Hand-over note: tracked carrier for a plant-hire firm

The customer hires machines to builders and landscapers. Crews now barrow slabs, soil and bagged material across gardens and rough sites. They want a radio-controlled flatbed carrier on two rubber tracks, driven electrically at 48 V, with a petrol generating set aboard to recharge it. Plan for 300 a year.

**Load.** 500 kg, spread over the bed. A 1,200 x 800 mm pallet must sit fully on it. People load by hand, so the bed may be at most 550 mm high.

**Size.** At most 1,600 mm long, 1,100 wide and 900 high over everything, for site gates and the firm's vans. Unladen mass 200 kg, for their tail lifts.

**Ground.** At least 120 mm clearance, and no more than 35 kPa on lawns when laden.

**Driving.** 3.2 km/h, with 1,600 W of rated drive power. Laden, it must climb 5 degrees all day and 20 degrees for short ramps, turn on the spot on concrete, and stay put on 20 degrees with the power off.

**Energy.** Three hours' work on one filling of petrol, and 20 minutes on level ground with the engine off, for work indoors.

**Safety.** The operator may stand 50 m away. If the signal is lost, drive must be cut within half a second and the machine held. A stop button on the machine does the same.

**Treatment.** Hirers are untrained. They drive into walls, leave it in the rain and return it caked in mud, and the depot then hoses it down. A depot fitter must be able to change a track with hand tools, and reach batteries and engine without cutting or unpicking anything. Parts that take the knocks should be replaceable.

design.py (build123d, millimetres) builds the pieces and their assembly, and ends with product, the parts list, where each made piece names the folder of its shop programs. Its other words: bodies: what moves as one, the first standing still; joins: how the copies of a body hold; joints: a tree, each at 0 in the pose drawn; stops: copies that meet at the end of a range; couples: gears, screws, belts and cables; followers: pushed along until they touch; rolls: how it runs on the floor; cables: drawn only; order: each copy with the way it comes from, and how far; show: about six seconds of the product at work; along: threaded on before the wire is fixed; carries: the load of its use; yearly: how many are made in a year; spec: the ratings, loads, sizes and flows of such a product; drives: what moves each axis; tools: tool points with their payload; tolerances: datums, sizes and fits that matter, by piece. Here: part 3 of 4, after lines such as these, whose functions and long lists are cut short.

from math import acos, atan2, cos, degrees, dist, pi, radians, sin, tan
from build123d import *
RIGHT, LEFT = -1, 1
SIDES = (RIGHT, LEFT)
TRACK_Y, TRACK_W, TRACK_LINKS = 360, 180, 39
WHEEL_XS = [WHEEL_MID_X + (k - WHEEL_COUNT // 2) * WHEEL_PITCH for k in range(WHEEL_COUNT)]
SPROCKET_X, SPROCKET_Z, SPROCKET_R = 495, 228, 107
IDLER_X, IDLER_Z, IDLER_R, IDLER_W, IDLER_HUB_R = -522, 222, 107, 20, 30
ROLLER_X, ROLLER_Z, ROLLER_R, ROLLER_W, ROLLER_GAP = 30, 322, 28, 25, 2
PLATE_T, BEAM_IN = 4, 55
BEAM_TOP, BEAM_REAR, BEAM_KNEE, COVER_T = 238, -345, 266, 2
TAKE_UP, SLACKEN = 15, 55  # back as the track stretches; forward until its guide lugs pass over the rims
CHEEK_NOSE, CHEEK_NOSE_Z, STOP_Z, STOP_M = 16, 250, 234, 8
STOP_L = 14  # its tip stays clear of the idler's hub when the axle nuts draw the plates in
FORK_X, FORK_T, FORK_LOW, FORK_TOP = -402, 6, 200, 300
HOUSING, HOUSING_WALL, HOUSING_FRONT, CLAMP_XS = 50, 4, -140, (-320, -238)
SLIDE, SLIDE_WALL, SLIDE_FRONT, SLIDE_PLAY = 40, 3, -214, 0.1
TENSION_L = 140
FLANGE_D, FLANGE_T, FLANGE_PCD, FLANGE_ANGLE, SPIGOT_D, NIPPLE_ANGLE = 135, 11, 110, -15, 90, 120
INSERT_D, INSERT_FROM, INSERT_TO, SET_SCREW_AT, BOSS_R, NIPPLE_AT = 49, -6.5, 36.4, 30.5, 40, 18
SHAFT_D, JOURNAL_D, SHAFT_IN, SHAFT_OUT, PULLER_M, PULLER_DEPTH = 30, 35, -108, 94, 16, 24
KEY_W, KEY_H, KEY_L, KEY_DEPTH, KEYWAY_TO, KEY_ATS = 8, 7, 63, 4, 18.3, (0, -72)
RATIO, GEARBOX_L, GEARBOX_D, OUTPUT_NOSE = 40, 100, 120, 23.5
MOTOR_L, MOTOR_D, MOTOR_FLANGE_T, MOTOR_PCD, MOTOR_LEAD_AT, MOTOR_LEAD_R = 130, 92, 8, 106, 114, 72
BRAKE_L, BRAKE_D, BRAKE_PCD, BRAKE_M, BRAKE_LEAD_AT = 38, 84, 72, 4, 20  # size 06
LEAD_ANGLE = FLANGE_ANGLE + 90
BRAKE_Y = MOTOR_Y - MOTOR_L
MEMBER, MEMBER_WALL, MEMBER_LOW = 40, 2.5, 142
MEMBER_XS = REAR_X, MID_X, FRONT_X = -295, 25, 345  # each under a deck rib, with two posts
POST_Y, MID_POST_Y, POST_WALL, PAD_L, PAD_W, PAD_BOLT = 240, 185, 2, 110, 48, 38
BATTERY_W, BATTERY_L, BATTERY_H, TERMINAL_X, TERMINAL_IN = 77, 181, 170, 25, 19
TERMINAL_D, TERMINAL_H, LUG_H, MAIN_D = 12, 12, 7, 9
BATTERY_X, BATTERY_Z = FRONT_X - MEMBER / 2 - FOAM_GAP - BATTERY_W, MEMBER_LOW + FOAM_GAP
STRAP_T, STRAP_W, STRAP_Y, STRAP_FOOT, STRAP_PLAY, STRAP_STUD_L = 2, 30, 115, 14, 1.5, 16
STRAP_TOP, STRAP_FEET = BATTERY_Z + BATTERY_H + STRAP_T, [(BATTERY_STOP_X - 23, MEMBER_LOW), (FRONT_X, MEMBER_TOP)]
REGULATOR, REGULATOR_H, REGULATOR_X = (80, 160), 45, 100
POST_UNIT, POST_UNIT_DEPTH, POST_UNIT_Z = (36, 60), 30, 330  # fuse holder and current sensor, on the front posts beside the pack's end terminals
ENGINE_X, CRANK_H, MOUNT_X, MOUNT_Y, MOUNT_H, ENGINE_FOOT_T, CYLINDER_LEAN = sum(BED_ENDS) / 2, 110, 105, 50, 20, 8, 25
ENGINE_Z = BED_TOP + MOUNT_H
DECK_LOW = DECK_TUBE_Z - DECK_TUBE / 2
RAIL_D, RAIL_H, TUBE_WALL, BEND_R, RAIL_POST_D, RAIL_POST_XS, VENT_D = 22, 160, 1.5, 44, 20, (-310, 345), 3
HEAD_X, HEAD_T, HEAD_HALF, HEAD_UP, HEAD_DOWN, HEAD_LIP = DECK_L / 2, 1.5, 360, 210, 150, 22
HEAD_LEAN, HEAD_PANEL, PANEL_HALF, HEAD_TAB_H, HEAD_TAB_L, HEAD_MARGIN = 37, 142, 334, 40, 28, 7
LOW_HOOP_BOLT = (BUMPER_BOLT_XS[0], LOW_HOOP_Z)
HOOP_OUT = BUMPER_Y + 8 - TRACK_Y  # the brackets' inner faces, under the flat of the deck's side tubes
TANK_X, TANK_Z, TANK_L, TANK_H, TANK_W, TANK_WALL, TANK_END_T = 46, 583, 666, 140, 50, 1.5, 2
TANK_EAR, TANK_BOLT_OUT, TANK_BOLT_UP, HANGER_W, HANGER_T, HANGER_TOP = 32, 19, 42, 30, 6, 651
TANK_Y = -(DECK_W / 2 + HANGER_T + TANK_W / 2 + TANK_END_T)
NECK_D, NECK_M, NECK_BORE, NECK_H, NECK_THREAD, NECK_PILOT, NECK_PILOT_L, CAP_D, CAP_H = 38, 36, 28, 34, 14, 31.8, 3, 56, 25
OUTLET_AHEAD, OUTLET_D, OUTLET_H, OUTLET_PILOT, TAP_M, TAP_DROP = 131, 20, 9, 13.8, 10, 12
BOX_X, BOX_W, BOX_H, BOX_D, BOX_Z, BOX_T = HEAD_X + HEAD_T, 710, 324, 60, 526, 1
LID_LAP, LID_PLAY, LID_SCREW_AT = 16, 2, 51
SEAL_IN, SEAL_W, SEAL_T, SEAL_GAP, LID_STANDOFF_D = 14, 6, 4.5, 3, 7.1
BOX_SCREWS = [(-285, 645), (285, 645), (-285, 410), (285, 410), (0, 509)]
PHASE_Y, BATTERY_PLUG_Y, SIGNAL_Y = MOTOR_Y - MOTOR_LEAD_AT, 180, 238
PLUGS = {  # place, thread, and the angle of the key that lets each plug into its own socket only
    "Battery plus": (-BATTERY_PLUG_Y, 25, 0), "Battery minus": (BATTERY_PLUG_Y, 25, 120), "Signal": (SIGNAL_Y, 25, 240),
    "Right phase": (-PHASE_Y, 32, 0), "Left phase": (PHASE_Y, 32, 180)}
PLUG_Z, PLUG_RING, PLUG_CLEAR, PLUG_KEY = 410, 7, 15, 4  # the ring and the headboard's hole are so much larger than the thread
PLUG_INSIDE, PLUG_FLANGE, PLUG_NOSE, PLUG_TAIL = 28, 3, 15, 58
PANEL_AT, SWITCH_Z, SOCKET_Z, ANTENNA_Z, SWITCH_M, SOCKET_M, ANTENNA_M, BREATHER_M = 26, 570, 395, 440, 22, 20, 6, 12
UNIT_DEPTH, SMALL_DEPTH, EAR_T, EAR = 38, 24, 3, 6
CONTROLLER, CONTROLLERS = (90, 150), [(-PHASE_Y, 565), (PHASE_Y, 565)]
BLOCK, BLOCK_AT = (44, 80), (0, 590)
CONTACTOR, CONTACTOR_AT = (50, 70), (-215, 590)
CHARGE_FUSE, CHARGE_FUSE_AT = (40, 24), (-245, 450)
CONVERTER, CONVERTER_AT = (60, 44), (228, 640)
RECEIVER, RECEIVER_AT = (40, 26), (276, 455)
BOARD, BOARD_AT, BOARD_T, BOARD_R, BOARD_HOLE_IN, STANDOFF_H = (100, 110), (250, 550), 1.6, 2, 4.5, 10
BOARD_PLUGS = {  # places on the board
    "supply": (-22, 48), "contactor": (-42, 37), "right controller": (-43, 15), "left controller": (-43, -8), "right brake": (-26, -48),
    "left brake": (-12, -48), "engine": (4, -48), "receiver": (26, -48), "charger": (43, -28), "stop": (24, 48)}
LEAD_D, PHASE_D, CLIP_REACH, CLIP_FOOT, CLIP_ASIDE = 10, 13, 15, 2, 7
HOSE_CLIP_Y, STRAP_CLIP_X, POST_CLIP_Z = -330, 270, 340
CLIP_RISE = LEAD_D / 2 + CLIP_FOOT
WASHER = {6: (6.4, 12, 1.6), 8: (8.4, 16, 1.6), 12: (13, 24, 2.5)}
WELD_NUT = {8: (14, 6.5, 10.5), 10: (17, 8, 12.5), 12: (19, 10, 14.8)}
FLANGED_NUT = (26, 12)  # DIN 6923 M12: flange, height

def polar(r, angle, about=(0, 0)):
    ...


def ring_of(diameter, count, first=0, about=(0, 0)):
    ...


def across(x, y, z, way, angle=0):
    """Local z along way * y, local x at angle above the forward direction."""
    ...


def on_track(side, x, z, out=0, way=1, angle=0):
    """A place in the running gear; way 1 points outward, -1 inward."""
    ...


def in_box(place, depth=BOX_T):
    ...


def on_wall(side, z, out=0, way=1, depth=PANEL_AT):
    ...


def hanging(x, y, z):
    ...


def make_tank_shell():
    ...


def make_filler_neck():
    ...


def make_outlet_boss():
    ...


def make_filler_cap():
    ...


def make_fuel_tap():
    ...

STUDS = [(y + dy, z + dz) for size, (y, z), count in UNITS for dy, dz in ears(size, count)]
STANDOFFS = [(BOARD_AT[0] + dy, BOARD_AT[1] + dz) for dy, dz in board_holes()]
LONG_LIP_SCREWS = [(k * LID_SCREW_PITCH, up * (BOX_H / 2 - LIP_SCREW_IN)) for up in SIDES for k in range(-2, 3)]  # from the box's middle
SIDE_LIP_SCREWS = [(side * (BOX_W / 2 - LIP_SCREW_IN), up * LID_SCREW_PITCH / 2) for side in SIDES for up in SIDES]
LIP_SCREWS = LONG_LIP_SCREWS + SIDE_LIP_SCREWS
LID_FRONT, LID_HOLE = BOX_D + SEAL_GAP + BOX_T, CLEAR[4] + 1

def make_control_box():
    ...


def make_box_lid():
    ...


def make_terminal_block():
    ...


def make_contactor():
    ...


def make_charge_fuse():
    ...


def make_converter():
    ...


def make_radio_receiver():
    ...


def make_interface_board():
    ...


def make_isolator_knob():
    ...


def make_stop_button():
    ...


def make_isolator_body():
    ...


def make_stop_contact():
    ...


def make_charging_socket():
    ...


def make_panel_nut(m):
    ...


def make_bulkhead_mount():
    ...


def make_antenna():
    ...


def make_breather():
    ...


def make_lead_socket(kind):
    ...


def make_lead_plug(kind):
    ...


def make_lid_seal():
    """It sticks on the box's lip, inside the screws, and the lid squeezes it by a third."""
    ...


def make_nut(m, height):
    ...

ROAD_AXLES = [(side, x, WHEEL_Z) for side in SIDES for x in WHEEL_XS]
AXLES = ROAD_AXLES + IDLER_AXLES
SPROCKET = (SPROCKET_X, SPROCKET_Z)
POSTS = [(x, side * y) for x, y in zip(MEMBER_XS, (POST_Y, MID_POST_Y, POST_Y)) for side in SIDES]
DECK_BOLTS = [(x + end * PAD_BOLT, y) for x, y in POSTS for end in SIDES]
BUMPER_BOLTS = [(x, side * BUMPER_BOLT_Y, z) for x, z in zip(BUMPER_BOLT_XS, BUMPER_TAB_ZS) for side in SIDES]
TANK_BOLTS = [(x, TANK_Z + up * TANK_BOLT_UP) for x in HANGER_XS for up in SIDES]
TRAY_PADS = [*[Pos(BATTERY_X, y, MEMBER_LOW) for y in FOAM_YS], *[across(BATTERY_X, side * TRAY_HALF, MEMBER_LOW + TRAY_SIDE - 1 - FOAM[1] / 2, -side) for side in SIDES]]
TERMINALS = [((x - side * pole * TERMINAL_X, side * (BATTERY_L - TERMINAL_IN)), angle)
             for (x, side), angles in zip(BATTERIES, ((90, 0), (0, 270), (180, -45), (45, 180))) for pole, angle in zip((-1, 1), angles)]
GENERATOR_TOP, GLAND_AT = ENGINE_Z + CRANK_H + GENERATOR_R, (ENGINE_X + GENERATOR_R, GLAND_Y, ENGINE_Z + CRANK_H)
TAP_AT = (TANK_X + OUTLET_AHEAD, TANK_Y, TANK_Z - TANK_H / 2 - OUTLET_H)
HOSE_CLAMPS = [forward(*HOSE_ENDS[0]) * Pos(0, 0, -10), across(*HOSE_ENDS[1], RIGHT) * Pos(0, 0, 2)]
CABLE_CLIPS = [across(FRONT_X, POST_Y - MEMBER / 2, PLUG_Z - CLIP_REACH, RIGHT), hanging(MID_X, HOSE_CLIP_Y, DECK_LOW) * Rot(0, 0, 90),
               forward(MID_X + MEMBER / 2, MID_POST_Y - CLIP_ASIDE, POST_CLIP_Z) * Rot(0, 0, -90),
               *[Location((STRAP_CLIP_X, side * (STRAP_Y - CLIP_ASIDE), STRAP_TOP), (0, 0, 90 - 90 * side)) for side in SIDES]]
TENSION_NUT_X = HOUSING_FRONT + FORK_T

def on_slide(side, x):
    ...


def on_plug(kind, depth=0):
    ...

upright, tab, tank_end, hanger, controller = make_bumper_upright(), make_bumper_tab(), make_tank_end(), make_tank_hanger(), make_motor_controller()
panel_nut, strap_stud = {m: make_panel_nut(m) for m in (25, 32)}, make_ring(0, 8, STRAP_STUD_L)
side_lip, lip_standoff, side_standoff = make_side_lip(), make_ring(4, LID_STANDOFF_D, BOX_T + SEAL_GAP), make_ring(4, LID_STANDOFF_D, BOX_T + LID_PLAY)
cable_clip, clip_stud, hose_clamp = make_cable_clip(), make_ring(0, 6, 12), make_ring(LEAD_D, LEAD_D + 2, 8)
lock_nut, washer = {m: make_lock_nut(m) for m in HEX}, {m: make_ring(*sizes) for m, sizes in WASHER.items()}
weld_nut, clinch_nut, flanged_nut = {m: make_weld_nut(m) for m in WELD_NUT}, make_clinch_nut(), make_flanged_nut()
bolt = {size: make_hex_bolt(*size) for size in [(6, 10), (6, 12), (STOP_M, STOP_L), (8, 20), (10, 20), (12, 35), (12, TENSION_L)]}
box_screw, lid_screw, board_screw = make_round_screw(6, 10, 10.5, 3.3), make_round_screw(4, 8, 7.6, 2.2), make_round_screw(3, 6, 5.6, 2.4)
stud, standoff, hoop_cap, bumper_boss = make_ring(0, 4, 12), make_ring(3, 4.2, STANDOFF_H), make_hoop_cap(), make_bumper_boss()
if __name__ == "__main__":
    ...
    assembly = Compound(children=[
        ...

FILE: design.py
        *[on_track(s, *LOW_HOOP_BOLT, HOOP_OUT + PLATE_T + WASHER[8][2]) * bolt[8, 20] for s in SIDES],  # Bumper bolt
        Location((TANK_X, TANK_Y, TANK_Z)) * make_tank_shell(),  # Tank shell-1
        *[Location((TANK_X + end * TANK_L / 2, TANK_Y, TANK_Z), (0, 90 - 90 * end, 0)) * tank_end for end in SIDES],  # Tank end
        Location((TANK_X, TANK_Y, TANK_Z + TANK_H / 2)) * make_filler_neck(),  # Filler neck-1
        Location((TANK_X, TANK_Y, TANK_Z + TANK_H / 2 + NECK_H)) * make_filler_cap(),  # Filler cap-1
        hanging(*TAP_AT[:2], TANK_Z - TANK_H / 2) * make_outlet_boss(),  # Outlet boss-1
        Location(TAP_AT) * make_fuel_tap(),  # Fuel tap-1
        *[across(x, TANK_Y + TANK_W / 2, z, RIGHT) * washer[6] for x, z in TANK_BOLTS],  # Tank washer
        *[across(x, TANK_Y + TANK_W / 2 - WASHER[6][2], z, RIGHT) * bolt[6, 10] for x, z in TANK_BOLTS],  # Tank bolt
        in_box((0, BOX_Z), 0) * make_control_box(),  # Control box-1
        *[in_box((0, BOX_Z), BOX_D - BOX_T) * Rot(0, 0, 90 - 90 * s) * side_lip for s in SIDES],  # Side lip
        in_box((0, BOX_Z), LID_FRONT) * Rot(0, 180, 0) * make_box_lid(),  # Box lid-1
        *[in_box(at) * clinch_nut for at in BOX_SCREWS],  # Box nut
        *[in_box(at, -HEAD_T) * Rot(180, 0, 0) * box_screw for at in BOX_SCREWS],  # Box screw
        *[on_wall(s, BOX_Z, -BOX_T, 1, LID_SCREW_AT) * side_standoff for s in SIDES],  # Side standoff
        *[in_box((y, BOX_Z + z), BOX_D - BOX_T) * lip_standoff for y, z in LIP_SCREWS],  # Lip standoff
        *[on_wall(s, BOX_Z, LID_PLAY + BOX_T, 1, LID_SCREW_AT) * lid_screw for s in SIDES],  # Lid screw
        *[in_box((y, BOX_Z + z), LID_FRONT) * lid_screw for y, z in LIP_SCREWS],  # Lid screw
        *[in_box(at, 0) * stud for at in STUDS],  # Unit stud
        *[in_box(at, BOX_T + EAR_T) * lock_nut[4] for at in STUDS],  # Unit nut
        *[in_box(at, 0) * standoff for at in STANDOFFS],  # Standoff
        *[in_box(at, STANDOFF_H + BOARD_T) * board_screw for at in STANDOFFS],  # Board screw
        on_plug("Battery plus") * make_lead_socket("Battery plus"),  # Battery plus socket-1
        on_plug("Battery minus") * make_lead_socket("Battery minus"),  # Battery minus socket-1
        on_plug("Signal") * make_lead_socket("Signal"),  # Signal socket-1
        on_plug("Right phase") * make_lead_socket("Right phase"),  # Right phase socket-1
        on_plug("Left phase") * make_lead_socket("Left phase"),  # Left phase socket-1
        on_plug("Battery plus") * make_lead_plug("Battery plus"),  # Battery plus plug-1
        on_plug("Battery minus") * make_lead_plug("Battery minus"),  # Battery minus plug-1
        on_plug("Signal") * make_lead_plug("Signal"),  # Signal plug-1
        on_plug("Right phase") * make_lead_plug("Right phase"),  # Right phase plug-1
        on_plug("Left phase") * make_lead_plug("Left phase"),  # Left phase plug-1
        *[on_plug(kind, BOX_T) * panel_nut[m] for kind, (_, m, _) in PLUGS.items() if m == 25],  # Panel nut
        *[on_plug(kind, BOX_T) * panel_nut[m] for kind, (_, m, _) in PLUGS.items() if m == 32],  # Large panel nut
        hanging(BOX_X + PANEL_AT, 0, BOX_Z - BOX_H / 2) * make_breather(),  # Breather-1
        Location((BOX_X + PANEL_AT, 0, BOX_Z - BOX_H / 2 + BOX_T)) * make_panel_nut(BREATHER_M),  # Breather nut-1
        in_box((0, BOX_Z), BOX_D + (SEAL_GAP - SEAL_T) / 2) * make_lid_seal(),  # Lid seal-1
        *[place * clip_stud for place in CABLE_CLIPS],  # Clip stud
        *[place * cable_clip for place in CABLE_CLIPS],  # Cable clip
        *[place * Pos(0, 0, CLIP_FOOT) * lock_nut[6] for place in CABLE_CLIPS],  # Clip nut
        *[place * hose_clamp for place in HOSE_CLAMPS],  # Hose clamp
        *[in_box(at) * controller for at in CONTROLLERS],  # Motor controller
        in_box(BLOCK_AT) * make_terminal_block(),  # Terminal block-1
        in_box(CONTACTOR_AT) * make_contactor(),  # Contactor-1
        in_box(CHARGE_FUSE_AT) * make_charge_fuse(),  # Charge fuse-1
        in_box(CONVERTER_AT) * make_converter(),  # Converter-1
        in_box(RECEIVER_AT) * make_radio_receiver(),  # Radio receiver-1
        in_box(BOARD_AT, STANDOFF_H) * make_interface_board(),  # Interface board-1
        on_wall(RIGHT, SWITCH_Z) * make_isolator_knob(),  # Isolator knob-1
        on_wall(RIGHT, SWITCH_Z, -BOX_T, -1) * make_isolator_body(),  # Isolator body-1
        on_wall(LEFT, SWITCH_Z) * make_stop_button(),  # Emergency stop button-1
        on_wall(LEFT, SWITCH_Z, -BOX_T, -1) * make_stop_contact(),  # Stop contact-1
        on_wall(LEFT, SOCKET_Z) * make_charging_socket(),  # Charging socket-1
        on_wall(LEFT, SOCKET_Z, -BOX_T, -1) * make_panel_nut(SOCKET_M),  # Socket nut-1
        on_wall(LEFT, ANTENNA_Z, -BOX_T) * make_bulkhead_mount(),  # Bulkhead mount-1
        on_wall(LEFT, ANTENNA_Z) * make_nut(ANTENNA_M, 3.2),  # Bulkhead nut-1
        on_wall(LEFT, ANTENNA_Z, 5 - BOX_T) * make_antenna(),  # Antenna-1
    ])


# ---------------------------------------------------------------- product

RED, BLACK, ZINC = "#d90f18 paint", "#1b1c1f paint", "zinc steel"
S235, S355 = "mild steel S235", "structural steel S355"
GENSET = "generator set 48 V 1.5 kW with 80 cc four-stroke petrol engine"  # its crankshaft and rotor are not drawn
MOTOR = "brushless motor 48 V 800 W 3000 rpm with Hall encoder and thermistor"
GEARBOX = f"planetary gearbox {RATIO}:1, 300 N m peak, sealed, hollow output 30"
BRAKE = "spring-applied holding brake size 06, 6 N m, 12 V 20 W, IP65, with release screws"
FLANGE_UNIT = "flange bearing unit UCFC207"
ISOLATOR = "battery isolator switch 48 V 150 A with knob, 22 mm"
LOCKED = " with thread lock"
POLES = {"Battery plus": "one pole 125 A, code A", "Battery minus": "one pole 125 A, code B", "Signal": "three poles 5 A, code C",
         "Right phase": "three poles 60 A and nine of 5 A, code A", "Left phase": "three poles 60 A and nine of 5 A, code B"}


def made(material, finish, *names, **more):
    return {name: {"folder": name.lower().replace(" ", "_"), "material": material, "finish": finish, **more} for name in names}


def standard(size, *names, **more):
    return {name: {"bought": size, **more} for name in names}


def unit(what, material, finish, grams, *threads, **more):
    return {"bought": what, "material": material, "finish": finish, "grams": grams, **({"threads": list(threads)} if threads else {}), **more}


def thread(male, d, pitch, start, end, at=(0, 0)):
    return {"male": male, "d": d, "pitch": pitch, "from": [*at, start], "to": [*at, end]}


def radial_thread(d, pitch, start, end, z, angle):
    return {"male": False, "d": d, "pitch": pitch, "from": [*polar(start, angle), z], "to": [*polar(end, angle), z]}


def copies(name, *numbers):
    return [f"{name}-{n}" for n in numbers]


def share(name, index, each):
    """The copies of a piece that belong to one side or axle, counted from 1."""
    return copies(name, *range((index - 1) * each + 1, index * each + 1))


def every(name, count):
    return share(name, 1, count)


pieces = {
    **made(S355, RED, "Outer side plate", "Inner side plate", "Beam cover", "Beam web", "Short web", "Roller bracket", "Housing end", "Slide plug", "Fork plate", "Fork cheek", "Deck pad",
           "Deck plate", "Headboard", "Skid plate", "Battery stop", "Hoop bracket"),
    **made(S235, RED, "Tensioner housing", "Slide tube", "Cross member", "Engine bed", "Belly tray", "Deck post", "Deck side tube", "Deck end tube", "Deck rib",
           "Right rail", "Left rail", "Rail post", "Headboard rim"),
    **made("steel DC01", RED, "Control box", "Side lip", "Box lid"),
    **made(S355, BLACK, "Outer idler plate", "Inner idler plate", "Bumper tab", "Hoop tab", "Hoop cap"),
    **made(S235, RED, "Bumper boss", threads=[thread(False, 8, 1.25, 0, -RAIL_D)]),
    **made(S235, BLACK, "Battery strap", "Lower hoop", "Upper hoop", "Bumper upright", "Low upright", "Tank shell", "Tank end"),
    **made(S235, BLACK, "Tank hanger", threads=[thread(False, 6, 1, 0, HANGER_T, (0, up * TANK_BOLT_UP)) for up in SIDES]),
    **made(S235, BLACK, "Filler neck", threads=[thread(True, NECK_M, 2, NECK_H, NECK_H - NECK_THREAD)]),
    **made(S235, BLACK, "Outlet boss", threads=[thread(False, TAP_M, 1, OUTLET_H, -TANK_WALL)]),
    **made("aluminium A380", "#74797d paint", "Road wheel"),
    **made("ductile iron", BLACK, "Idler", "Sprocket"),
    **made("steel C45", ZINC, "Wheel axle", "Stub axle"),
    **made("free-cutting steel 11SMnPb30", ZINC, "Top roller"),
    **made("alloy steel 42CrMo4", "blackened steel", "Drive shaft"),
    **made("FR4", "green plastic", "Interface board"),
    "Track": unit("rubber track 180 x 72 x 39, endless belt with steel cords and inserts", "rubber NR", "black rubber", 19000),
    "Flange housing": unit(FLANGE_UNIT, "cast iron", "#2c4640 paint", 1350, radial_thread(6, 1, BOSS_R, BOSS_R - 5, NIPPLE_AT, NIPPLE_ANGLE - FLANGE_ANGLE)),
    "Flange bearing insert": unit(FLANGE_UNIT, "bearing steel 100Cr6", "blackened steel", 330, *[radial_thread(8, 1.25, INSERT_D / 2, JOURNAL_D / 2, SET_SCREW_AT, a) for a in (0, 120)]),
    "Grease nipple": unit("grease nipple M6 with cap", "brass C360", "#1f8a4c plastic", 4, thread(True, 6, 1, 2, -4)),

    "Gearbox case": unit(GEARBOX, "aluminium A380", "dark grey paint", 2900, *[thread(False, 10, 1.5, 0, -20, at) for at in ring_of(FLANGE_PCD, 4)],
                         *[thread(False, 6, 1, -GEARBOX_L, 15 - GEARBOX_L, at) for at in ring_of(MOTOR_PCD, 4, 45)]),
    "Gearbox output": unit(GEARBOX, "case-hardening steel 16MnCr5", "steel", 1300),
    "Gearbox input": unit(GEARBOX, "case-hardening steel 16MnCr5", "steel", 120),
    "Motor stator": unit(MOTOR, "aluminium 6063-T6", "black paint", 3150, *[thread(False, BRAKE_M, 0.7, -MOTOR_L, 10 - MOTOR_L, at) for at in ring_of(BRAKE_PCD, 3, 60)]),
    "Motor rotor": unit(MOTOR, "steel C45", "steel", 1270),
    "Brake body": unit(BRAKE, S235, ZINC, 850),
    "Brake disc": unit(BRAKE, S235, "steel", 90),
    "Key": unit(f"parallel key DIN 6885 A {KEY_W}x{KEY_H}x{KEY_L}", "steel C45", "steel", 27),
    "Circlip": unit("circlip DIN 472 47x1.75", "spring steel", "blackened steel", 7, flexible=True),
    "Roller washer": unit("large washer ISO 7093 M6", S235, ZINC, 3),
    "Tension nut": unit("weld nut DIN 929 M12", S235, RED, 14, thread(False, 12, 1.75, WELD_NUT[12][1], -1)),
    "Clamp nut": unit("weld nut DIN 929 M10", S235, RED, 10, thread(False, 10, 1.5, WELD_NUT[10][1], -1)),
    "Tension lock nut": unit("serrated flange nut DIN 6923 M12", "steel C45", ZINC, 20, thread(False, 12, 1.75, FLANGED_NUT[1], 0)),
    "Idler plate nut": unit("weld nut DIN 929 M10", S235, RED, 10, thread(False, 10, 1.5, WELD_NUT[10][1], -1)),
    "Deck nut": unit("weld nut DIN 929 M8", S235, RED, 5, thread(False, 8, 1.25, WELD_NUT[8][1], -1)),
    "Stop nut": unit("weld nut DIN 929 M8", S235, BLACK, 5, thread(False, 8, 1.25, WELD_NUT[8][1], -1)),
    "Hoop nut": unit("weld nut DIN 929 M8", S235, BLACK, 5, thread(False, 8, 1.25, WELD_NUT[8][1], -1)),
    "Battery": unit("sealed lead-acid battery 12 V 20 Ah", "ABS", "#0b6f7c plastic", 6000),
    "Battery pad": unit("self-adhesive EPDM foam tape 20 x 6", "foam", "black rubber", 3),
    "Terminal boot": unit("insulating boot for battery terminals", "rubber EPDM", "black rubber", 2),
    "Engine": unit(GENSET, "aluminium A380", "aluminium", 7800),
    "Engine fan cover": unit(GENSET, "steel DC01", "black paint", 1900),
    "Generator": unit(GENSET, "aluminium A380", "aluminium", 4400),
    "Generator gland": unit(GENSET, "PA6", "black plastic", 10),
    "Air filter": unit(GENSET, "PP", "black plastic", 600),
    "Silencer": unit(GENSET, "steel DC01", "blackened steel", 1000),
    "Engine mount": unit("rubber-metal mount 25 x 20, M8 studs", "rubber NR", "black rubber", 40, thread(True, 8, 1.25, MOUNT_H, MOUNT_H + 20), thread(True, 8, 1.25, 0, -14)),
    "Filler cap": unit("vented fuel cap M36x2 with NBR seal", "PA6", "black plastic", 30, thread(False, NECK_M, 2, -NECK_THREAD, 0)),
    "Fuel tap": unit("fuel tap M10x1 with 6 mm hose barb, set in thread sealant", "zinc", "chrome", 45, thread(True, TAP_M, 1, 0, TAP_M)),
    "Motor controller": unit("brushless motor controller 48 V, 60 A peak, supply limit 40 A for a minute and then 14.5 A, with enable, ready and speed lines", "aluminium 6063-T6", "aluminium", 450),
    "Terminal block": unit("three-pole distribution block 125 A with branch fuses, two of 50 A and one of 5 A", "PA6 V0", "light grey plastic", 110),
    "Contactor": unit("DC contactor 48 V 150 A with 250 ohm precharge resistor, coil 12 V 5 W", "PBT-GF30 V0", "black plastic", 320),
    "Fuse holder": unit("sealed fuse holder with 100 A and 40 A fuses, 80 V", "PA6 V0", "dark grey plastic", 110),
    "Current sensor": unit("battery current sensor, sealed 150 A shunt with temperature probe", "PA6 V0", "dark grey plastic", 110),
    "Charge fuse": unit("fuse holder with 7.5 A 80 V fuse", "PA6 V0", "dark grey plastic", 20),
    "Charge regulator": unit("potted rectifier, regulator and starter 48 V 30 A, with shunt input, 5 A charge limit and start enable", "aluminium A380", "aluminium", 850),
    "Converter": unit("DC converter 48 V to 12 V 5 A", "aluminium A380", "aluminium", 110),
    "Radio receiver": unit("radio receiver 2.4 GHz, 5 V, with no-pulse fail-safe and aerial lead", "ABS", "black plastic", 15),
    "Isolator knob": unit(ISOLATOR, "PA6", "black plastic", 25, thread(True, SWITCH_M, 1.5, 0, -12)),
    "Isolator body": unit(ISOLATOR, "PA6 V0", "black plastic", 120, thread(False, SWITCH_M, 1.5, 0, 13)),
    "Emergency stop button": unit("latching emergency stop button, 22 mm", "PA6", "red plastic", 35, thread(True, SWITCH_M, 1.5, 0, -12)),
    "Stop contact": unit("normally closed contact block 10 A", "PA6 V0", "dark grey plastic", 30, thread(False, SWITCH_M, 1.5, 0, 13)),
    "Charging socket": unit("charging socket GX20 60 V 10 A, three poles, with cap", "zinc", "black rubber", 30, thread(True, SOCKET_M, 1, 0, -20)),
    "Socket nut": unit("panel nut M20x1", "brass C360", "nickel", 6, thread(False, SOCKET_M, 1, 0, 4)),
    "Bulkhead mount": unit("bulkhead mount M6 with coaxial lead", "brass C360", "nickel", 4, thread(True, ANTENNA_M, 1, 0, 11)),
    "Antenna": unit("stub antenna 2.4 GHz", "TPE", "black rubber", 10, thread(False, ANTENNA_M, 1, 0, 6)),
    **{f"{kind} socket": unit(f"sealed keyed panel socket M{m}, {POLES[kind]}", "PA6 V0", "red plastic" if "plus" in kind else "black plastic", 45,
                              thread(True, m, 1.5, 0, PLUG_INSIDE), thread(True, m, 1.5, -PLUG_NOSE, -PLUG_FLANGE)) for kind, (_, m, _) in PLUGS.items()},
    **{f"{kind} plug": unit(f"sealed keyed plug M{m} with cable grip, {POLES[kind]}", "PA6 V0", "red plastic" if "plus" in kind else "black plastic", 50,
                            thread(False, m, 1.5, -PLUG_FLANGE - 1, -PLUG_NOSE)) for kind, (_, m, _) in PLUGS.items()},
    **{name: unit(f"panel nut M{m}x1.5", "brass C360", "nickel", grams, thread(False, m, 1.5, 0, 4))
       for name, m, grams in (("Panel nut", 25, 9), ("Large panel nut", 32, 13), ("Breather nut", BREATHER_M, 4))},
    "Breather": unit("breather and drain plug M12x1.5, IP66", "PA6", "black plastic", 4, thread(True, BREATHER_M, 1.5, 0, -8)),
    "Lid seal": unit(f"self-adhesive EPDM foam tape {SEAL_W} x {SEAL_T}", "foam", "black rubber", 8),
    "Strap stud": unit(f"weld stud ISO 13918 PT M8x{STRAP_STUD_L}", S235, RED, 6, thread(True, 8, 1.25, STRAP_STUD_L, 0)),
    "Chassis stud": unit("weld stud ISO 13918 PT M4x12", S235, RED, 1, thread(True, 4, 0.7, 12, 0)),
    "Clip stud": unit("weld stud ISO 13918 PT M6x12", S235, RED, 3, thread(True, 6, 1, 12, 0)),
    "Cable clip": unit("rubber-lined P-clip DIN 3016 for 10 mm", S235, ZINC, 9),
    "Hose clamp": unit("spring band clamp for 10 mm hose", "spring steel", ZINC, 2),
    **standard("ISO7040 M6", "Clip nut"),
    **standard("BEARING 6204-2RS C3", "Wheel bearing inner", "Wheel bearing outer", material="bearing steel 100Cr6", finish="steel"),
    **standard("BEARING 6202-2RS C3", "Roller bearing inner", "Roller bearing outer", material="bearing steel 100Cr6", finish="steel"),
    **standard("ISO7040 M12", "Axle nut", "Roller nut", "Flange nut"),
    **standard("ISO7040 M8", "Strap nut", "Mount nut"),
    **standard("ISO10511 M4", "Unit nut", "Chassis nut"),
    **standard("ISO4035 M6", "Bulkhead nut"),
    **standard("ISO7089 M12", "Axle washer", "Flange washer"),
    **standard("ISO7089 M8", "Strap washer", "Deck washer", "Bumper washer"),
    **standard("ISO7089 M6", "Tank washer"),
    **standard(f"ISO4017 M12x{TENSION_L}", "Tension screw"),
    **standard("ISO4017 M12x35", "Flange bolt"),
    **standard("ISO4017 M10x20" + LOCKED, "Clamp screw", "Idler plate bolt"),
    **standard("ISO4017 M8x20" + LOCKED, "Deck bolt", "Bumper bolt"),
    **standard(f"ISO4017 M{STOP_M}x{STOP_L}" + LOCKED, "Stop screw"),
    **standard("ISO4017 M6x12" + LOCKED, "Roller bolt"),
    **standard("ISO4017 M6x10" + LOCKED, "Tank bolt"),
    **standard("ISO4762 M10x20" + LOCKED, "Gearbox screw"),
    **standard("ISO4762 M6x20" + LOCKED, "Motor screw"),
    **standard("ISO4762 M4x45" + LOCKED, "Brake screw"),
    **standard("ISO4026 M8x8" + LOCKED, "Set screw"),
    **standard("ISO7380 M6x10" + LOCKED, "Box screw", finish=ZINC),
    **standard("ISO7380 M4x8" + LOCKED, "Lid screw", finish=ZINC),
    **standard("ISO7045 M3x6" + LOCKED, "Board screw"),
    **standard("CLINCH M6", "Box nut"),
    **standard(f"STANDOFF M4x{BOX_T + SEAL_GAP}", "Lip standoff"),
    **standard(f"STANDOFF M4x{BOX_T + LID_PLAY}", "Side standoff"),
    **standard("STUD M4x12", "Unit stud"),
    **standard(f"STANDOFF M3x{STANDOFF_H}", "Standoff"),
}

UP, DOWN, AHEAD, BACK = [0, 0, 1], [0, 0, -1], [1, 0, 0], [-1, 0, 0]
HANDS = [(1, "right", RIGHT), (2, "left", LEFT)]
TENSION_PITCH = 1.75
TURNS_PER_MM = 360 / TENSION_PITCH  # the tension screw, in degrees
BACK_OUT = TENSION_NUT_X + FLANGED_NUT[1] + 2 - SLIDE_FRONT - FORK_T  # until it leaves its lock nut


def put(names, way=None, travel=60):
    step = {"put": [names] if isinstance(names, str) else names}
    return {**step, "from": way, "travel": travel} if way else step


def lead_in(names, *moves):
    return {**put(names), "path": list(moves)}


def group(name, *steps):
    return {"group": name, "steps": list(steps)}


def sideways(side, amount=1):
    return [0, side * amount, 0]


def hinge(name, on, x, side, z):
    return {"name": name, "type": "hinge", "on": on, "moves": name, "at": [x, side * TRACK_Y, z], "axis": [0, 1, 0]}


def joined(how, piece, others):
    return [[piece, other, how] for other in others]


def bearing(kind, n):
    return [f"{kind} bearing inner-{n}", f"{kind} bearing outer-{n}"]


bodies, joints, joins, couples, stops, followers, drives = {"frame": ["Cross member-1"]}, [], [], [], [], [], []
wheel_groups, beam_groups, gear_steps = [], [], []

for k, (side, x, z) in enumerate(AXLES, 1):
    n, hand = HANDS[side == LEFT][:2]
    is_idler = x == IDLER_X
    wheel = f"Idler-{n}" if is_idler else f"Road wheel-{k}"
    name = f"{hand} idler" if is_idler else f"{hand} road wheel {WHEEL_XS.index(x) + 1}"
    bodies[name] = [wheel, *share("Wheel bearing outer", k, 2), *share("Circlip", k, 2)]
    joints.append(hinge(name, f"{hand} tensioner" if is_idler else "frame", x, side, z))
    couples.append({"follows": name, "drive": f"{hand} sprocket", "between": [wheel, f"Sprocket-{n}"], "belt": f"Track-{n}"})
    joins += joined("press", wheel, share("Wheel bearing outer", k, 2)) + joined("snap", wheel, share("Circlip", k, 2))
    wheel_groups.append(group(
        f"wheel {k}", put(wheel), put(bearing("Wheel", 2 * k - 1), sideways(side)), put(f"Circlip-{2 * k - 1}", sideways(side), 20),
        put(f"Wheel axle-{k}", sideways(-side), 150), put(bearing("Wheel", 2 * k), sideways(-side)), put(f"Circlip-{2 * k}", sideways(-side), 50)))

for n, hand, side in HANDS:
    def one(*names):
        return [f"{name}-{n}" for name in names]

    out, inward, idler_axle = sideways(side), sideways(-side), len(ROAD_AXLES) + n
    outer, inner, cover, bracket, sleeve, sleeve_end = one("Outer side plate", "Inner side plate", "Beam cover", "Roller bracket", "Tensioner housing", "Housing end")
    bodies[f"{hand} sprocket"] = [*one("Sprocket", "Drive shaft", "Flange bearing insert", "Gearbox output"), *share("Key", n, 2), *share("Set screw", n, 2)]
    bodies[f"{hand} rotor"] = one("Motor rotor", "Gearbox input", "Brake disc")
    bodies[f"{hand} top roller"] = [*one("Top roller"), *share("Roller bearing outer", n, 2)]
    bodies[f"{hand} tension screw"] = one("Tension screw")
    bodies[f"{hand} tensioner"] = [*one("Slide tube", "Slide plug", "Fork plate"), *share("Fork cheek", n, 2), f"Wheel axle-{idler_axle}",
                                   *[c for name in ("Wheel bearing inner", "Axle washer", "Axle nut") for c in share(name, idler_axle, 2)]]
    joints[:0] = [
        hinge(f"{hand} sprocket", "frame", SPROCKET_X, side, SPROCKET_Z),
        hinge(f"{hand} rotor", "frame", SPROCKET_X, side, SPROCKET_Z),
        hinge(f"{hand} top roller", "frame", ROLLER_X, side, ROLLER_Z),
        {"name": f"{hand} tension screw", "type": "screw", "on": "frame", "moves": f"{hand} tension screw", "at": on_slide(side, HOUSING_FRONT), "axis": AHEAD, "pitch": TENSION_PITCH,
         "range": [-TAKE_UP * TURNS_PER_MM, BACK_OUT * TURNS_PER_MM], "comes_out": True, "holds_by": one("Tension lock nut", "Tension screw")},
        {"name": f"{hand} tensioner", "type": "slide", "on": "frame", "moves": f"{hand} tensioner", "at": on_slide(side, BEAM_REAR), "axis": AHEAD,
         "range": [-TAKE_UP, SLACKEN], "holds_by": [f"Clamp screw-{2 * n}", f"Slide tube-{n}"]}]
    followers.append({"joint": f"{hand} tensioner", "between": one("Slide plug", "Tension screw"), "toward": 1})  # the track's pull presses it on the screw, not a spring
    stops += [{"joint": f"{hand} tensioner", "at": -TAKE_UP, "between": [f"Fork cheek-{2 * n - 1}", f"Stop screw-{n}"]},
              {"joint": f"{hand} tensioner", "at": SLACKEN, "between": [f"Wheel axle-{idler_axle}", f"Outer idler plate-{n}"]}]
    couples += [{"follows": f"{hand} rotor", "drive": f"{hand} sprocket", "ratio": RATIO, "between": one("Gearbox input", "Gearbox output"), "unit": True},
                {"follows": f"{hand} top roller", "drive": f"{hand} sprocket", "between": one("Top roller", "Sprocket"), "belt": f"Track-{n}"}]
    drives.append({"joint": f"{hand} sprocket", "by": one("Motor stator", "Motor rotor"), "rated": 94, "peak": 280, "speed": 450, "brake": True})

    # MIG fillet welds; the weld nuts are MIG tacked
    joins += [[web, plate, "weld"] for web in share("Beam web", n, 2) + one("Short web") for plate in (inner, outer)]
    joins += joined("weld", cover, [outer, inner, sleeve]) + joined("weld", outer, [bracket, f"Idler plate nut-{2 * n - 1}"])
    joins += joined("weld", inner, [*every("Cross member", 3), "Skid plate-1", f"Idler plate nut-{2 * n}"])
    joins += joined("weld", sleeve, [sleeve_end, *share("Clamp nut", n, 2)]) + joined("weld", sleeve_end, one("Tension nut")) + joined("weld", f"Outer idler plate-{n}", one("Stop nut"))
    joins += joined("weld", f"Fork plate-{n}", [f"Slide tube-{n}", *share("Fork cheek", n, 2)]) + joined("weld", f"Slide tube-{n}", one("Slide plug"))
    joins += joined("press", f"Top roller-{n}", share("Roller bearing outer", n, 2))
    joins += joined("press", f"Drive shaft-{n}", share("Key", n, 2))

    beam_groups += [
        group(f"{hand} housing end", put(sleeve_end), put(one("Tension nut"), BACK)), group(f"{hand} idler plate", put(one("Outer idler plate")), put(one("Stop nut"), out)),
        group(f"{hand} housing", put(sleeve), put(f"@{hand} housing end", AHEAD), put(share("Clamp nut", n, 2), out)),
        group(f"{hand} outer plate", put(outer), put(f"Idler plate nut-{2 * n - 1}", inward)),
        group(f"{hand} beam", put(inner), put(f"Idler plate nut-{2 * n}", out), put(cover, out), put(share("Beam web", n, 2) + one("Short web"), out), put(f"@{hand} outer plate", out),
              put(bracket, out), put(f"@{hand} housing", UP, 120)),
        group(f"{hand} fork", put(one("Fork plate")), put(share("Fork cheek", n, 2), BACK, 200), put(one("Slide tube"), AHEAD), put(one("Slide plug"), AHEAD))]
    gear_steps += [
        put(f"@{hand} fork", BACK, 260), put(f"@wheel {idler_axle}", BACK, 200),
        put(f"@{hand} idler plate", out), lead_in(one("Inner idler plate"), sideways(-side, 30), [-300, 0, 0]),
        put(f"Idler plate bolt-{2 * n - 1}", out), lead_in(f"Idler plate bolt-{2 * n}", sideways(-side, 22), [-300, 0, 0]),
        put(one("Stop screw"), out), put(one("Tension lock nut"), AHEAD, 20), put(one("Tension screw"), AHEAD, TENSION_L + 10), put(share("Clamp screw", n, 2), out),
        group(f"{hand} roller", put(one("Top roller")), put(bearing("Roller", 2 * n - 1), out), put(bearing("Roller", 2 * n), inward), put(one("Stub axle"), inward),
              put(one("Roller washer"), out), put(one("Roller bolt"), out)),
        put(f"@{hand} roller", out), put(one("Roller nut"), inward, 30),
        group(f"{hand} gear motor", put(one("Gearbox case", "Gearbox output", "Gearbox input")), put(one("Motor stator", "Motor rotor"), inward), put(share("Motor screw", n, 4), inward, 130),
              put(one("Brake body", "Brake disc"), inward), put(share("Brake screw", n, 3), inward)),
        lead_in(f"@{hand} gear motor", sideways(-side, 30), [0, 0, 200]),
        lead_in(copies("Gearbox screw", 4 * n - 3, 4 * n), sideways(side, 25), [200, 0, 0]), lead_in(copies("Gearbox screw", 4 * n - 2, 4 * n - 1), sideways(side, 25), [0, 0, 150]),
        put(one("Sprocket"), AHEAD, 260),
        group(f"{hand} shaft", put(one("Drive shaft")), put(share("Key", n, 2), AHEAD, 20)),
        put(f"@{hand} shaft", out, 220), put(one("Flange housing", "Flange bearing insert"), out),
        lead_in(copies("Flange bolt", 4 * n - 3, 4 * n), sideways(-side, 36), [200, 0, 0]), lead_in(copies("Flange bolt", 4 * n - 2, 4 * n - 1), sideways(-side, 36), [0, 0, 150]),
        put(share("Flange washer", n, 4), out), put(share("Flange nut", n, 4), out),
        put(f"Set screw-{2 * n - 1}", AHEAD, 20), put(f"Set screw-{2 * n}", [cos(radians(120)), 0, -side * sin(radians(120))], 20),
        put(one("Grease nipple"), [cos(radians(NIPPLE_ANGLE)), 0, sin(radians(NIPPLE_ANGLE))], 12)]

FRAME_TUBES = [*every("Deck side tube", 2), *every("Deck end tube", 2)]
RAILS = ["Right rail-1", "Left rail-1"]
for k in range(1, len(POSTS) + 1):
    row = (k + 1) // 2
    joins += joined("weld", f"Deck post-{k}", [f"Cross member-{row}", f"Deck pad-{k}"])
    joins += joined("weld", f"Deck pad-{k + len(POSTS)}", [f"Deck rib-{row}", *share("Deck nut", k, 2)])
joins += joined("weld", "Engine bed-1", copies("Cross member", 1, 2)) + joined("weld", "Skid plate-1", ["Cross member-3"])
joins += joined("weld", "Belly tray-1", [*copies("Cross member", 2, 3), "Battery stop-1"])
for n, side_rail in enumerate(RAILS, 1):
    joins += joined("weld", f"Deck side tube-{n}", [*every("Deck end tube", 2), *every("Deck rib", 3), *share("Rail post", n, 2)])
    joins += joined("weld", side_rail, [f"Deck side tube-{n}", "Headboard-1", *share("Rail post", n, 2)])
    joins += joined("weld", f"Tank hanger-{n}", ["Right rail-1", "Deck side tube-1"])
    joins += joined("weld", f"Hoop bracket-{n}", [f"Deck side tube-{n}", "Deck end tube-2"])
joins += joined("weld", "Deck plate-1", [*FRAME_TUBES, *every("Deck rib", 3)])
joins += joined("weld", "Headboard-1", ["Deck end tube-2", "Headboard rim-1"])
for n, hoop in enumerate(("Lower hoop-1", "Upper hoop-1"), 1):
    joins += joined("weld", hoop, [*every("Bumper upright", 2), *share("Hoop cap", n, 2)])
joins += [[f"Hoop cap-{k}", f"Bumper tab-{k}", "weld"] for k in range(1, len(BUMPER_BOLTS) + 1)]
joins += joined("weld", "Lower hoop-1", every("Low upright", 2)) + joined("weld", "Lower hoop-2", every("Low upright", 2) + share("Hoop cap", 3, 2))
joins += [[f"Hoop tab-{n}", on, "weld"] for n, _, _ in HANDS for on in (f"Hoop cap-{n + 4}", f"Hoop nut-{n}")]
joins += [[f"Bumper boss-{k}", on, "weld"] for k, on in enumerate(["Deck end tube-2", "Deck end tube-2", *RAILS], 1)]
joins += joined("weld", "Tank shell-1", [*every("Tank end", 2), "Filler neck-1", "Outlet boss-1"])
# Self-clinching parts: the sheet flows into their grooves, which are drawn plain
joins += joined("press", "Control box-1", [*every("Box nut", len(BOX_SCREWS)), *every("Side standoff", 2), *every("Lip standoff", len(LONG_LIP_SCREWS)),
                                           *every("Unit stud", len(STUDS)), *every("Standoff", len(STANDOFFS))])
joins += [[f"Side lip-{1 + (y > 0)}", f"Lip standoff-{k}", "press"] for k, (y, _) in enumerate(SIDE_LIP_SCREWS, len(LONG_LIP_SCREWS) + 1)]
joins += joined("weld", "Control box-1", every("Side lip", 2))  # TIG, dressed flush under the seal
joins += joined("glue", "Belly tray-1", every("Battery pad", len(TRAY_PADS))) + joined("glue", "Control box-1", ["Lid seal-1"])  # self-adhesive
joins += joined("glue", "Battery stop-1", copies("Battery pad", 7, 8)) + joined("glue", "Cross member-3", copies("Battery pad", 9, 10))
joins += [[f"Battery-{(k + 1) // 2}", f"Terminal boot-{k}", "press"] for k in range(1, len(TERMINALS) + 1)]  # pushed on by hand, over lugs that are not drawn
# Stud welds
joins += [[on, f"Clip stud-{k}", "weld"] for k, on in enumerate(["Deck post-6", "Deck rib-2", "Deck post-4", *every("Battery strap", 2)], 1)]
joins += joined("weld", "Belly tray-1", every("Strap stud", 2) + every("Chassis stud", 4)) + joined("weld", "Cross member-3", copies("Strap stud", 3, 4))
joins += joined("weld", "Deck post-5", copies("Chassis stud", 5, 6)) + joined("weld", "Deck post-6", copies("Chassis stud", 7, 8))


def axle_ends(name, way):
    """The washers or nuts that go on from the right (way -1) or the left."""
    return [f"{name}-{2 * k - (side == way)}" for k, (side, _, _) in enumerate(AXLES, 1)]


order = [
    *beam_groups,
    put("@right beam"), put(every("Cross member", 3), sideways(LEFT)), put("@left beam", sideways(LEFT)),
    put("Engine bed-1", DOWN), put("Belly tray-1", DOWN), put("Battery stop-1", UP), put("Skid plate-1", DOWN, 200),
    put(every("Deck post", len(POSTS)), UP), put(every("Deck pad", len(POSTS)), UP), put(every("Strap stud", 4) + every("Chassis stud", 4), UP, 20),
    put(copies("Chassis stud", 5, 6), sideways(LEFT), 20), put([*copies("Chassis stud", 7, 8), "Clip stud-1"], sideways(RIGHT), 20), put("Clip stud-3", AHEAD, 20),
    *wheel_groups,
    *[put(f"@wheel {k}", DOWN, 130) for k in range(1, len(ROAD_AXLES) + 1)],
    *gear_steps,
    *[put(axle_ends(name, way), sideways(way), 30) for name in ("Axle washer", "Axle nut") for way in SIDES],
    {"put": every("Track", 2), "in_place": "wound"},  # endless, and levered on sideways over the slackened idlers
    put("Charge regulator-1", UP), put(every("Chassis nut", 4), UP, 20), put("Fuse holder-1", sideways(LEFT), 20), put(copies("Chassis nut", 5, 6), sideways(LEFT), 20),
    put("Current sensor-1", sideways(RIGHT), 20), put(copies("Chassis nut", 7, 8), sideways(RIGHT), 20),
    put(every("Battery pad", 4), UP), put("Battery pad-5", sideways(LEFT), 20), put("Battery pad-6", sideways(RIGHT), 20),
    put(copies("Battery pad", 7, 8), AHEAD, 20), put(copies("Battery pad", 9, 10), BACK, 20),
    *[put(name, UP, 200) for name in every("Battery", 4)], put(every("Terminal boot", 8), UP, 20),
    *[group(f"{hand} strap", put(f"Battery strap-{n}"), put(f"Clip stud-{n + 3}", UP, 20)) for n, hand, _ in HANDS],
    *[put(f"@{hand} strap", UP, 200) for _, hand, _ in HANDS], put(every("Strap washer", 4), UP, 30), put(every("Strap nut", 4), UP, 30),
    put(copies("Cable clip", 4, 5), UP, 20), put(copies("Clip nut", 4, 5), UP, 20), put("Cable clip-3", AHEAD, 20), put("Clip nut-3", AHEAD, 20),
    put("Cable clip-1", sideways(RIGHT), 20), put("Clip nut-1", sideways(RIGHT), 20),
    group("generator set", put(["Engine-1", "Engine fan cover-1", "Generator-1", "Generator gland-1", "Air filter-1", "Silencer-1"]), put(every("Engine mount", 4), DOWN), put(copies("Mount nut", 1, 3, 5, 7), UP, 15)),
    put("@generator set", UP, 320), put(copies("Mount nut", 2, 4, 6, 8), DOWN, 20),
    *[group(f"pad {k}", put(f"Deck pad-{k + len(POSTS)}"), put(share("Deck nut", k, 2), UP)) for k in range(1, len(POSTS) + 1)],
    group("deck", put("Deck side tube-1"), put(every("Deck end tube", 2) + every("Deck rib", 3), sideways(LEFT)), put("Deck side tube-2", sideways(LEFT)),
          *[put(f"@pad {k}", DOWN) for k in range(1, len(POSTS) + 1)], put(every("Hoop bracket", 2), DOWN), put("Deck plate-1", UP), put("Headboard-1", AHEAD),
          put("Headboard rim-1", [-cos(radians(HEAD_LEAN)), 0, sin(radians(HEAD_LEAN))]), put(every("Rail post", 4), UP), put(RAILS, UP, 250),
          put(every("Bumper boss", 4), UP), put("Clip stud-2", DOWN, 20), put(every("Tank hanger", 2), sideways(RIGHT))),
    put("@deck", UP, 200),
    *[lead_in([f"{name}-{k}" for k, (_, y) in enumerate(DECK_BOLTS, 1) if y * side > 0], [0, 0, -25], sideways(side, 300)) for name in ("Deck washer", "Deck bolt") for side in SIDES],
    group("control box", put("Control box-1"), put(every("Side lip", 2), AHEAD, 20), put(every("Box nut", len(BOX_SCREWS)), AHEAD, 70), put("Side standoff-1", sideways(LEFT), 20), put("Side standoff-2", sideways(RIGHT), 20),
          put(every("Unit stud", len(STUDS)) + every("Standoff", len(STANDOFFS)) + every("Lip standoff", len(LIP_SCREWS)), BACK, 20),
          put([f"{kind} socket-1" for kind in PLUGS], BACK, 40), put(every("Panel nut", 3) + every("Large panel nut", 2), AHEAD, 70),
          put("Breather-1", DOWN, 20), lead_in("Breather nut-1", [0, 0, 35], [70, 0, 0]),
          lead_in("Isolator body-1", sideways(LEFT, 25), [70, 0, 0]), put("Isolator knob-1", sideways(RIGHT), 20), lead_in("Stop contact-1", sideways(RIGHT, 25), [70, 0, 0]),
          put(["Emergency stop button-1", "Charging socket-1"], sideways(LEFT), 30), lead_in(["Socket nut-1", "Bulkhead mount-1"], sideways(RIGHT, 35), [0, 0, 15], [70, 0, 0]),
          put("Bulkhead nut-1", sideways(LEFT), 20), put("Antenna-1", sideways(LEFT), 20),
          put([*every("Motor controller", 2), "Terminal block-1", "Contactor-1", "Charge fuse-1", "Converter-1", "Radio receiver-1", "Interface board-1"], AHEAD, 70),
          put(every("Unit nut", len(STUDS)), AHEAD, 70), put(every("Board screw", len(STANDOFFS)), AHEAD, 70), put("Lid seal-1", AHEAD, 30)),
    put("@control box", AHEAD, 80), put(every("Box screw", len(BOX_SCREWS)), BACK, 20),
    lead_in([f"{kind} plug-1" for kind in PLUGS], [-15, 0, 0], [0, 0, -105], [200, 0, 0]),  # under the headboard's lip
    put("Box lid-1", AHEAD, 30), put(every("Lid screw", 2 + len(LIP_SCREWS))[2:], AHEAD, 15), put("Lid screw-1", sideways(RIGHT), 15), put("Lid screw-2", sideways(LEFT), 15),
    group("bumper", put("Lower hoop-1"), put(every("Bumper upright", 2), UP), put("Upper hoop-1", UP), put(every("Low upright", 2), DOWN), put("Lower hoop-2", DOWN),
          put(every("Hoop cap", 6), BACK), put(every("Bumper tab", 4) + every("Hoop tab", 2), BACK), put("Hoop nut-1", sideways(LEFT), 20), put("Hoop nut-2", sideways(RIGHT), 20)),
    lead_in("@bumper", [0, 0, 3], [200, 0, 0]), put(every("Bumper washer", 4), UP), put(every("Bumper bolt", 4), UP),
    *[put(f"{name}-{n + 4}", sideways(side)) for name in ("Bumper washer", "Bumper bolt") for n, _, side in HANDS],
    group("tank", put("Tank shell-1"), put("Tank end-1", BACK), put("Tank end-2", AHEAD), put("Filler neck-1", UP), put("Outlet boss-1", DOWN), put("Fuel tap-1", DOWN), put("Filler cap-1", UP)),
    put("@tank", sideways(RIGHT)), put(every("Tank washer", 4), sideways(RIGHT)), put(every("Tank bolt", 4), sideways(RIGHT)),
    put("Hose clamp-1", BACK, 20), put("Hose clamp-2", sideways(RIGHT), 20),
    put("Cable clip-2", DOWN, 20), put("Clip nut-2", DOWN, 20),
]


def cable(d, colour, *corners):
    """A cable on the frame along straight runs, bent at 3.3 diameters."""
    points = [Vector(c) for c in corners]
    ways = [(b - a).normalized() for a, b in zip(points, points[1:])]
    through = [(points[0], ways[0])]
    for corner, before, after in zip(points[1:], ways, ways[1:]):
        back = 3.3 * d * tan(radians(before.get_angle(after)) / 2)
        through += [(corner - before * back, before), (corner + after * back, after)]
    through.append((points[-1], ways[-1]))
    through = [step for step, last in zip(through, [None, *through]) if not last or (step[0] - last[0]).length > 1]
    return {"d": d, "finish": f"{colour} rubber", "through": [["frame", [round(v, 2) for v in at], [round(v, 3) for v in way]] for at, way in through]}


def boxed(y, z, depth):
    return BOX_X + depth, y, z


def face_of(size, at, dy, dz, depth, along=0):
    """A point on a unit's side (dy) or end (dz), moved along that face."""
    return boxed(at[0] + dy * size[0] / 2 + along * abs(dz), at[1] + dz * size[1] / 2 + along * abs(dy), depth)


def plug(name, depth=STANDOFF_H + BOARD_T):
    return boxed(BOARD_AT[0] + BOARD_PLUGS[name][0], BOARD_AT[1] + BOARD_PLUGS[name][1], depth)


def signal(name, y, z, depth, *via):
    """From a plug on the board, under the lid, down onto a unit's top."""
    return cable(4, "grey", plug(name), plug(name, LOOM), *[boxed(*at, LOOM) for at in via], boxed(y, z, LOOM), boxed(y, z, depth))


def terminal(k):
    at, angle = TERMINALS[k]
    return *polar(TERMINAL_D / 2, angle, at), BATTERY_Z + BATTERY_H + LUG_H


def bridge(minus, plus):
    """The link across the pack, arched clear of both straps."""
    (x, y, z), end = terminal(minus), terminal(plus)
    half = [(y + LINK_STRAIGHT, z), (y + LINK_STRAIGHT + 2 * LINK_RISE, z + LINK_RISE)]
    return cable(MAIN_D, "red", (x, y, z), *[(x, *at) for at in half], *[(x, -y, z) for y, z in reversed(half)], end)


def on_motor(side, y, r):
    """A point on the radius along which the leads of a motor and its brake leave."""
    x, z = polar(r, LEAD_ANGLE, SPROCKET)
    return x, side * y, z


def plug_tail(y):
    return boxed(y, PLUG_Z, -PLUG_TAIL)


def socket_lug(kind, dy=0, dz=1, depth=None):
    y, m, _ = PLUGS[kind]
    return boxed(y + dy * m / 2, PLUG_Z + dz * m / 2, depth or POWER)


def from_socket(y, name):
    """Small wires from a socket's back to a plug on the board."""
    return cable(4, "grey", boxed(y, PLUG_Z, PLUG_INSIDE), boxed(y, PLUG_Z, LOOM), plug(name, LOOM), plug(name))


def battery_leads(side, colour, k):
    """From an end terminal to the unit on the post beside it; from there to the control box, and along the strap to the regulator."""
    face, y, z = POST_Y - MEMBER / 2 - POST_UNIT_DEPTH, side * (STRAP_Y - CLIP_ASIDE + CLIP_REACH), POST_UNIT_Z + 15
    post, middle, clipped, drop = terminal(k), side * (face + POST_UNIT_DEPTH / 2), STRAP_TOP + CLIP_RISE, REGULATOR_X + 25
    return [cable(MAIN_D, colour, post, (post[0] + face - abs(post[1]), side * face, post[2])),
            cable(MAIN_D, colour, (FRONT_X + POST_UNIT[0] / 2, middle, z), (FRONT_X + 70, middle, z), (FRONT_X + 170, side * BATTERY_PLUG_Y, PLUG_Z), plug_tail(side * BATTERY_PLUG_Y)),
            cable(LEAD_D, colour, (FRONT_X, side * face, z), (FRONT_X, y, z), (STRAP_CLIP_X + 25, y, clipped), (STRAP_CLIP_X - 25, y, clipped), (STRAP_CLIP_X - 65, y, clipped + LEAD_RISE),
                  (drop, y, clipped + LEAD_RISE), (drop, side * REGULATOR_END, REGULATOR_TOP + 40), (drop, side * REGULATOR_END, REGULATOR_TOP))]


LOOM, UNIT_TOP, POWER, SECOND, THIRD = 53, BOX_T + UNIT_DEPTH, 22, 33, 42  # depths at which leads run
LOW_RUN, CROSS_RUN, PLUS_RUN, TOP_RUN = 381, 462, 490, 662  # their heights
LINK_STRAIGHT, LINK_RISE, LEAD_RISE = 9, 10, 22  # the pack's cross link rises over the straps, and the regulator's leads over the link
REGULATOR_TOP, REGULATOR_END = MEMBER_LOW + REGULATOR_H, REGULATOR[1] / 2 - 10
CLIPPED_Y, RISER = POST_Y - MEMBER / 2 - CLIP_RISE, (MID_X + MEMBER / 2 + CLIP_RISE, MID_POST_Y - CLIP_ASIDE + CLIP_REACH)
HOSE_X, HOSE_Z = MID_X - CLIP_REACH, DECK_LOW - CLIP_RISE
BRAKE_LEAD_Y, WALL_Y, SOCKET_BACK = BRAKE_Y - BRAKE_LEAD_AT, BOX_W / 2 - BOX_T, BOX_W / 2 - 20

# Supply rails
#   48 V battery: four 12 V 20 Ah blocks in series, with the fuse holder at the plus terminal and the current sensor at the minus terminal.
#     Its 100 A fuse feeds the isolator; 16 mm2 leads (d 9) all the way to the block, for 80 A at most.
#     Its 40 A fuse takes the regulator's 30 A (6 mm2 in conduit, d 10); by the sensor's shunt and probe the regulator holds the battery's share to 5 A.
#     The charging socket feeds it from a 5 A mains charger, through its 7.5 A fuse. Both sources lie ahead of the isolator, which so parts every load from them.
#   48 V live: from the isolator to the contactor, and through the block's 5 A fuse to the converter.
#   48 V switched: through the contactor, which closes after its resistor has charged both motor controllers; each has a 50 A fuse in the block
#     and 6 mm2 leads (d 6), and draws 40 A at most for a minute, then 14.5 A, so that the regulator keeps up on long climbs.
#   12 V, 5 A: from the converter to the interface board, which makes 5 V, 0.1 A, for its microcontroller and the receiver.
#   12 V coils, 4 A: through the stop button's contact and the board's watchdog relay. That relay drops by itself 0.2 s after the receiver's pulses or the
#     microcontroller's heartbeat end, and while a charger's plug bridges the charging socket's third pin to minus.
# Loads and inputs
#   Motors: each from its controller, 57 A peak, by one cable with three 6 mm2 phases, five Hall encoder wires and the pairs of thermistor and brake (d 13).
#   Brakes, 12 V 1.7 A each, and the contactor's coil, 0.4 A: switched by the board's MOSFETs from the coils' rail.
#   Controllers: speed, direction and enable from the board, ready and speed pulses back to it; it applies both brakes if either isn't ready or a track runs away.
#     Downhill they brake into the battery, which the regulator fills to 80 % only; from 58 V they slow to a stop.
#   Receiver: three channels to the board.
#   Engine: the regulator starts it only while the board's run relay, on the coils' rail, is in; at rest that relay earths the ignition.
#     Both wires go by the signal plug to the regulator, and the ignition's on in the generator's cable.
#   So the stop button, the isolator, a lost radio signal and a plugged-in charger each open the contactor, apply both brakes, stop the engine and bar its starter.
# Five coded plugs under the deck part the control box from the chassis. Lugs and the board's plugs are not drawn, and leads with both poles are one cable
cables = [
    cable(MAIN_D, "red", terminal(4), terminal(1)), bridge(0, 3), cable(MAIN_D, "red", terminal(2), terminal(7)),
    *battery_leads(RIGHT, "red", 5), *battery_leads(LEFT, "black", 6),
    cable(MAIN_D, "red", socket_lug("Battery plus"), boxed(-BATTERY_PLUG_Y, PLUS_RUN, POWER), boxed(21 - WALL_Y, PLUS_RUN, POWER), boxed(21 - WALL_Y, SWITCH_Z - 22, POWER)),
    cable(MAIN_D, "black", socket_lug("Battery minus"), boxed(BATTERY_PLUG_Y, CROSS_RUN, POWER), boxed(PHASE_Y + 20, CROSS_RUN, THIRD), boxed(PHASE_Y - 20, CROSS_RUN, THIRD),
          boxed(0, CROSS_RUN, POWER), face_of(BLOCK, BLOCK_AT, 0, -1, POWER)),
    cable(MAIN_D, "red", boxed(42 - WALL_Y, SWITCH_Z + 8, PANEL_AT), boxed(CONTACTOR_AT[0] - CONTACTOR[0] / 2, SWITCH_Z + 8, PANEL_AT)),
    cable(6, "red", face_of(CONTACTOR, CONTACTOR_AT, 0, 1, POWER, 14), boxed(CONTACTOR_AT[0] + 14, TOP_RUN, POWER), boxed(-14, TOP_RUN, POWER), face_of(BLOCK, BLOCK_AT, 0, 1, POWER, -14)),
    cable(MAIN_D, "red", face_of(CONTACTOR, CONTACTOR_AT, 0, 1, SECOND, -14), boxed(CONTACTOR_AT[0] - 14, TOP_RUN + 12, SECOND), boxed(0, TOP_RUN + 12, SECOND), face_of(BLOCK, BLOCK_AT, 0, 1, SECOND)),
    *[cable(6, colour, face_of(BLOCK, BLOCK_AT, side, 0, 20, up * 20), boxed(at[0] - side * CONTROLLER[0] / 2, BLOCK_AT[1] + up * 20, 20))
      for side, at in zip(SIDES, CONTROLLERS) for up, colour in ((1, "red"), (-1, "black"))],
    cable(4, "black", face_of(BLOCK, BLOCK_AT, 0, 1, POWER, 14), boxed(14, TOP_RUN - 8, POWER), face_of(CONVERTER, CONVERTER_AT, -1, 0, POWER - 2, 14)),
    cable(4, "red", socket_lug("Battery plus", -1, 0, 18), boxed(CHARGE_FUSE_AT[0] + 10, PLUG_Z, 18), face_of(CHARGE_FUSE, CHARGE_FUSE_AT, 0, -1, 18, 10)),
    cable(4, "red", face_of(CHARGE_FUSE, CHARGE_FUSE_AT, 0, -1, 18, -10), boxed(CHARGE_FUSE_AT[0] - 10, LOW_RUN, 18), boxed(SOCKET_BACK - 45, LOW_RUN, PANEL_AT),
          boxed(SOCKET_BACK - 20, SOCKET_Z - 4, PANEL_AT), boxed(SOCKET_BACK, SOCKET_Z - 4, PANEL_AT)),
    cable(4, "black", socket_lug("Battery minus", 1, 0), boxed(BATTERY_PLUG_Y + 25, PLUG_Z, POWER), boxed(SIGNAL_Y - 12, LOW_RUN + 8, POWER), boxed(SIGNAL_Y + 25, LOW_RUN + 8, POWER),
          boxed(SOCKET_BACK - 20, SOCKET_Z + 4, PANEL_AT), boxed(SOCKET_BACK, SOCKET_Z + 4, PANEL_AT)),
    signal("charger", SOCKET_BACK + 5, SOCKET_Z, PANEL_AT + SOCKET_M / 2),
    signal("supply", *CONVERTER_AT, BOX_T + SMALL_DEPTH),
    signal("contactor", CONTACTOR_AT[0], CONTACTOR_AT[1] + 20, UNIT_TOP),
    signal("right controller", CONTROLLERS[0][0] + 40, CONTROLLERS[0][1], UNIT_TOP),
    signal("left controller", CONTROLLERS[1][0] + 40, CONTROLLERS[1][1] - 23, UNIT_TOP),
    signal("receiver", *RECEIVER_AT, BOX_T + 16),
    cable(3, "red", plug("stop"), plug("stop", LOOM), boxed(WALL_Y - 21, SWITCH_Z, LOOM), boxed(WALL_Y - 21, SWITCH_Z, PANEL_AT + 15)),
    cable(2, "black", face_of(RECEIVER, RECEIVER_AT, 1, 0, 14, -9), boxed(RECEIVER_AT[0] + 35, RECEIVER_AT[1] - 9, 14), boxed(WALL_Y - 22, ANTENNA_Z, PANEL_AT), boxed(WALL_Y - 8, ANTENNA_Z, PANEL_AT)),

    *[cable(PHASE_D, "black", on_motor(side, PHASE_Y, MOTOR_LEAD_R), on_motor(side, PHASE_Y, (PLUG_Z - SPROCKET_Z) / sin(radians(LEAD_ANGLE))), plug_tail(side * PHASE_Y)) for side in SIDES],
    *[cable(4, "black", on_motor(side, BRAKE_LEAD_Y, BRAKE_D / 2 + 8), on_motor(side, BRAKE_LEAD_Y, MOTOR_LEAD_R - 7), on_motor(side, PHASE_Y - 11, MOTOR_LEAD_R - 7)) for side in SIDES],
    *[cable(PHASE_D, "black", socket_lug(kind), face_of(CONTROLLER, at, 0, -1, POWER)) for kind, at in zip(("Right phase", "Left phase"), CONTROLLERS)],
    *[from_socket(side * PHASE_Y, f"{hand} brake") for _, hand, side in HANDS],
    cable(LEAD_D, "black", GLAND_AT, (REGULATOR_X, *GLAND_AT[1:]), (REGULATOR_X, REGULATOR_END, GLAND_AT[2] - 20), (REGULATOR_X, REGULATOR_END, REGULATOR_TOP)),
    cable(4, "grey", (ENGINE_X, 50, ENGINE_Z + 190), (ENGINE_X, 50, GENERATOR_TOP + 18), (ENGINE_X, 110, GENERATOR_TOP + 18), (ENGINE_X, 110, GENERATOR_TOP)),
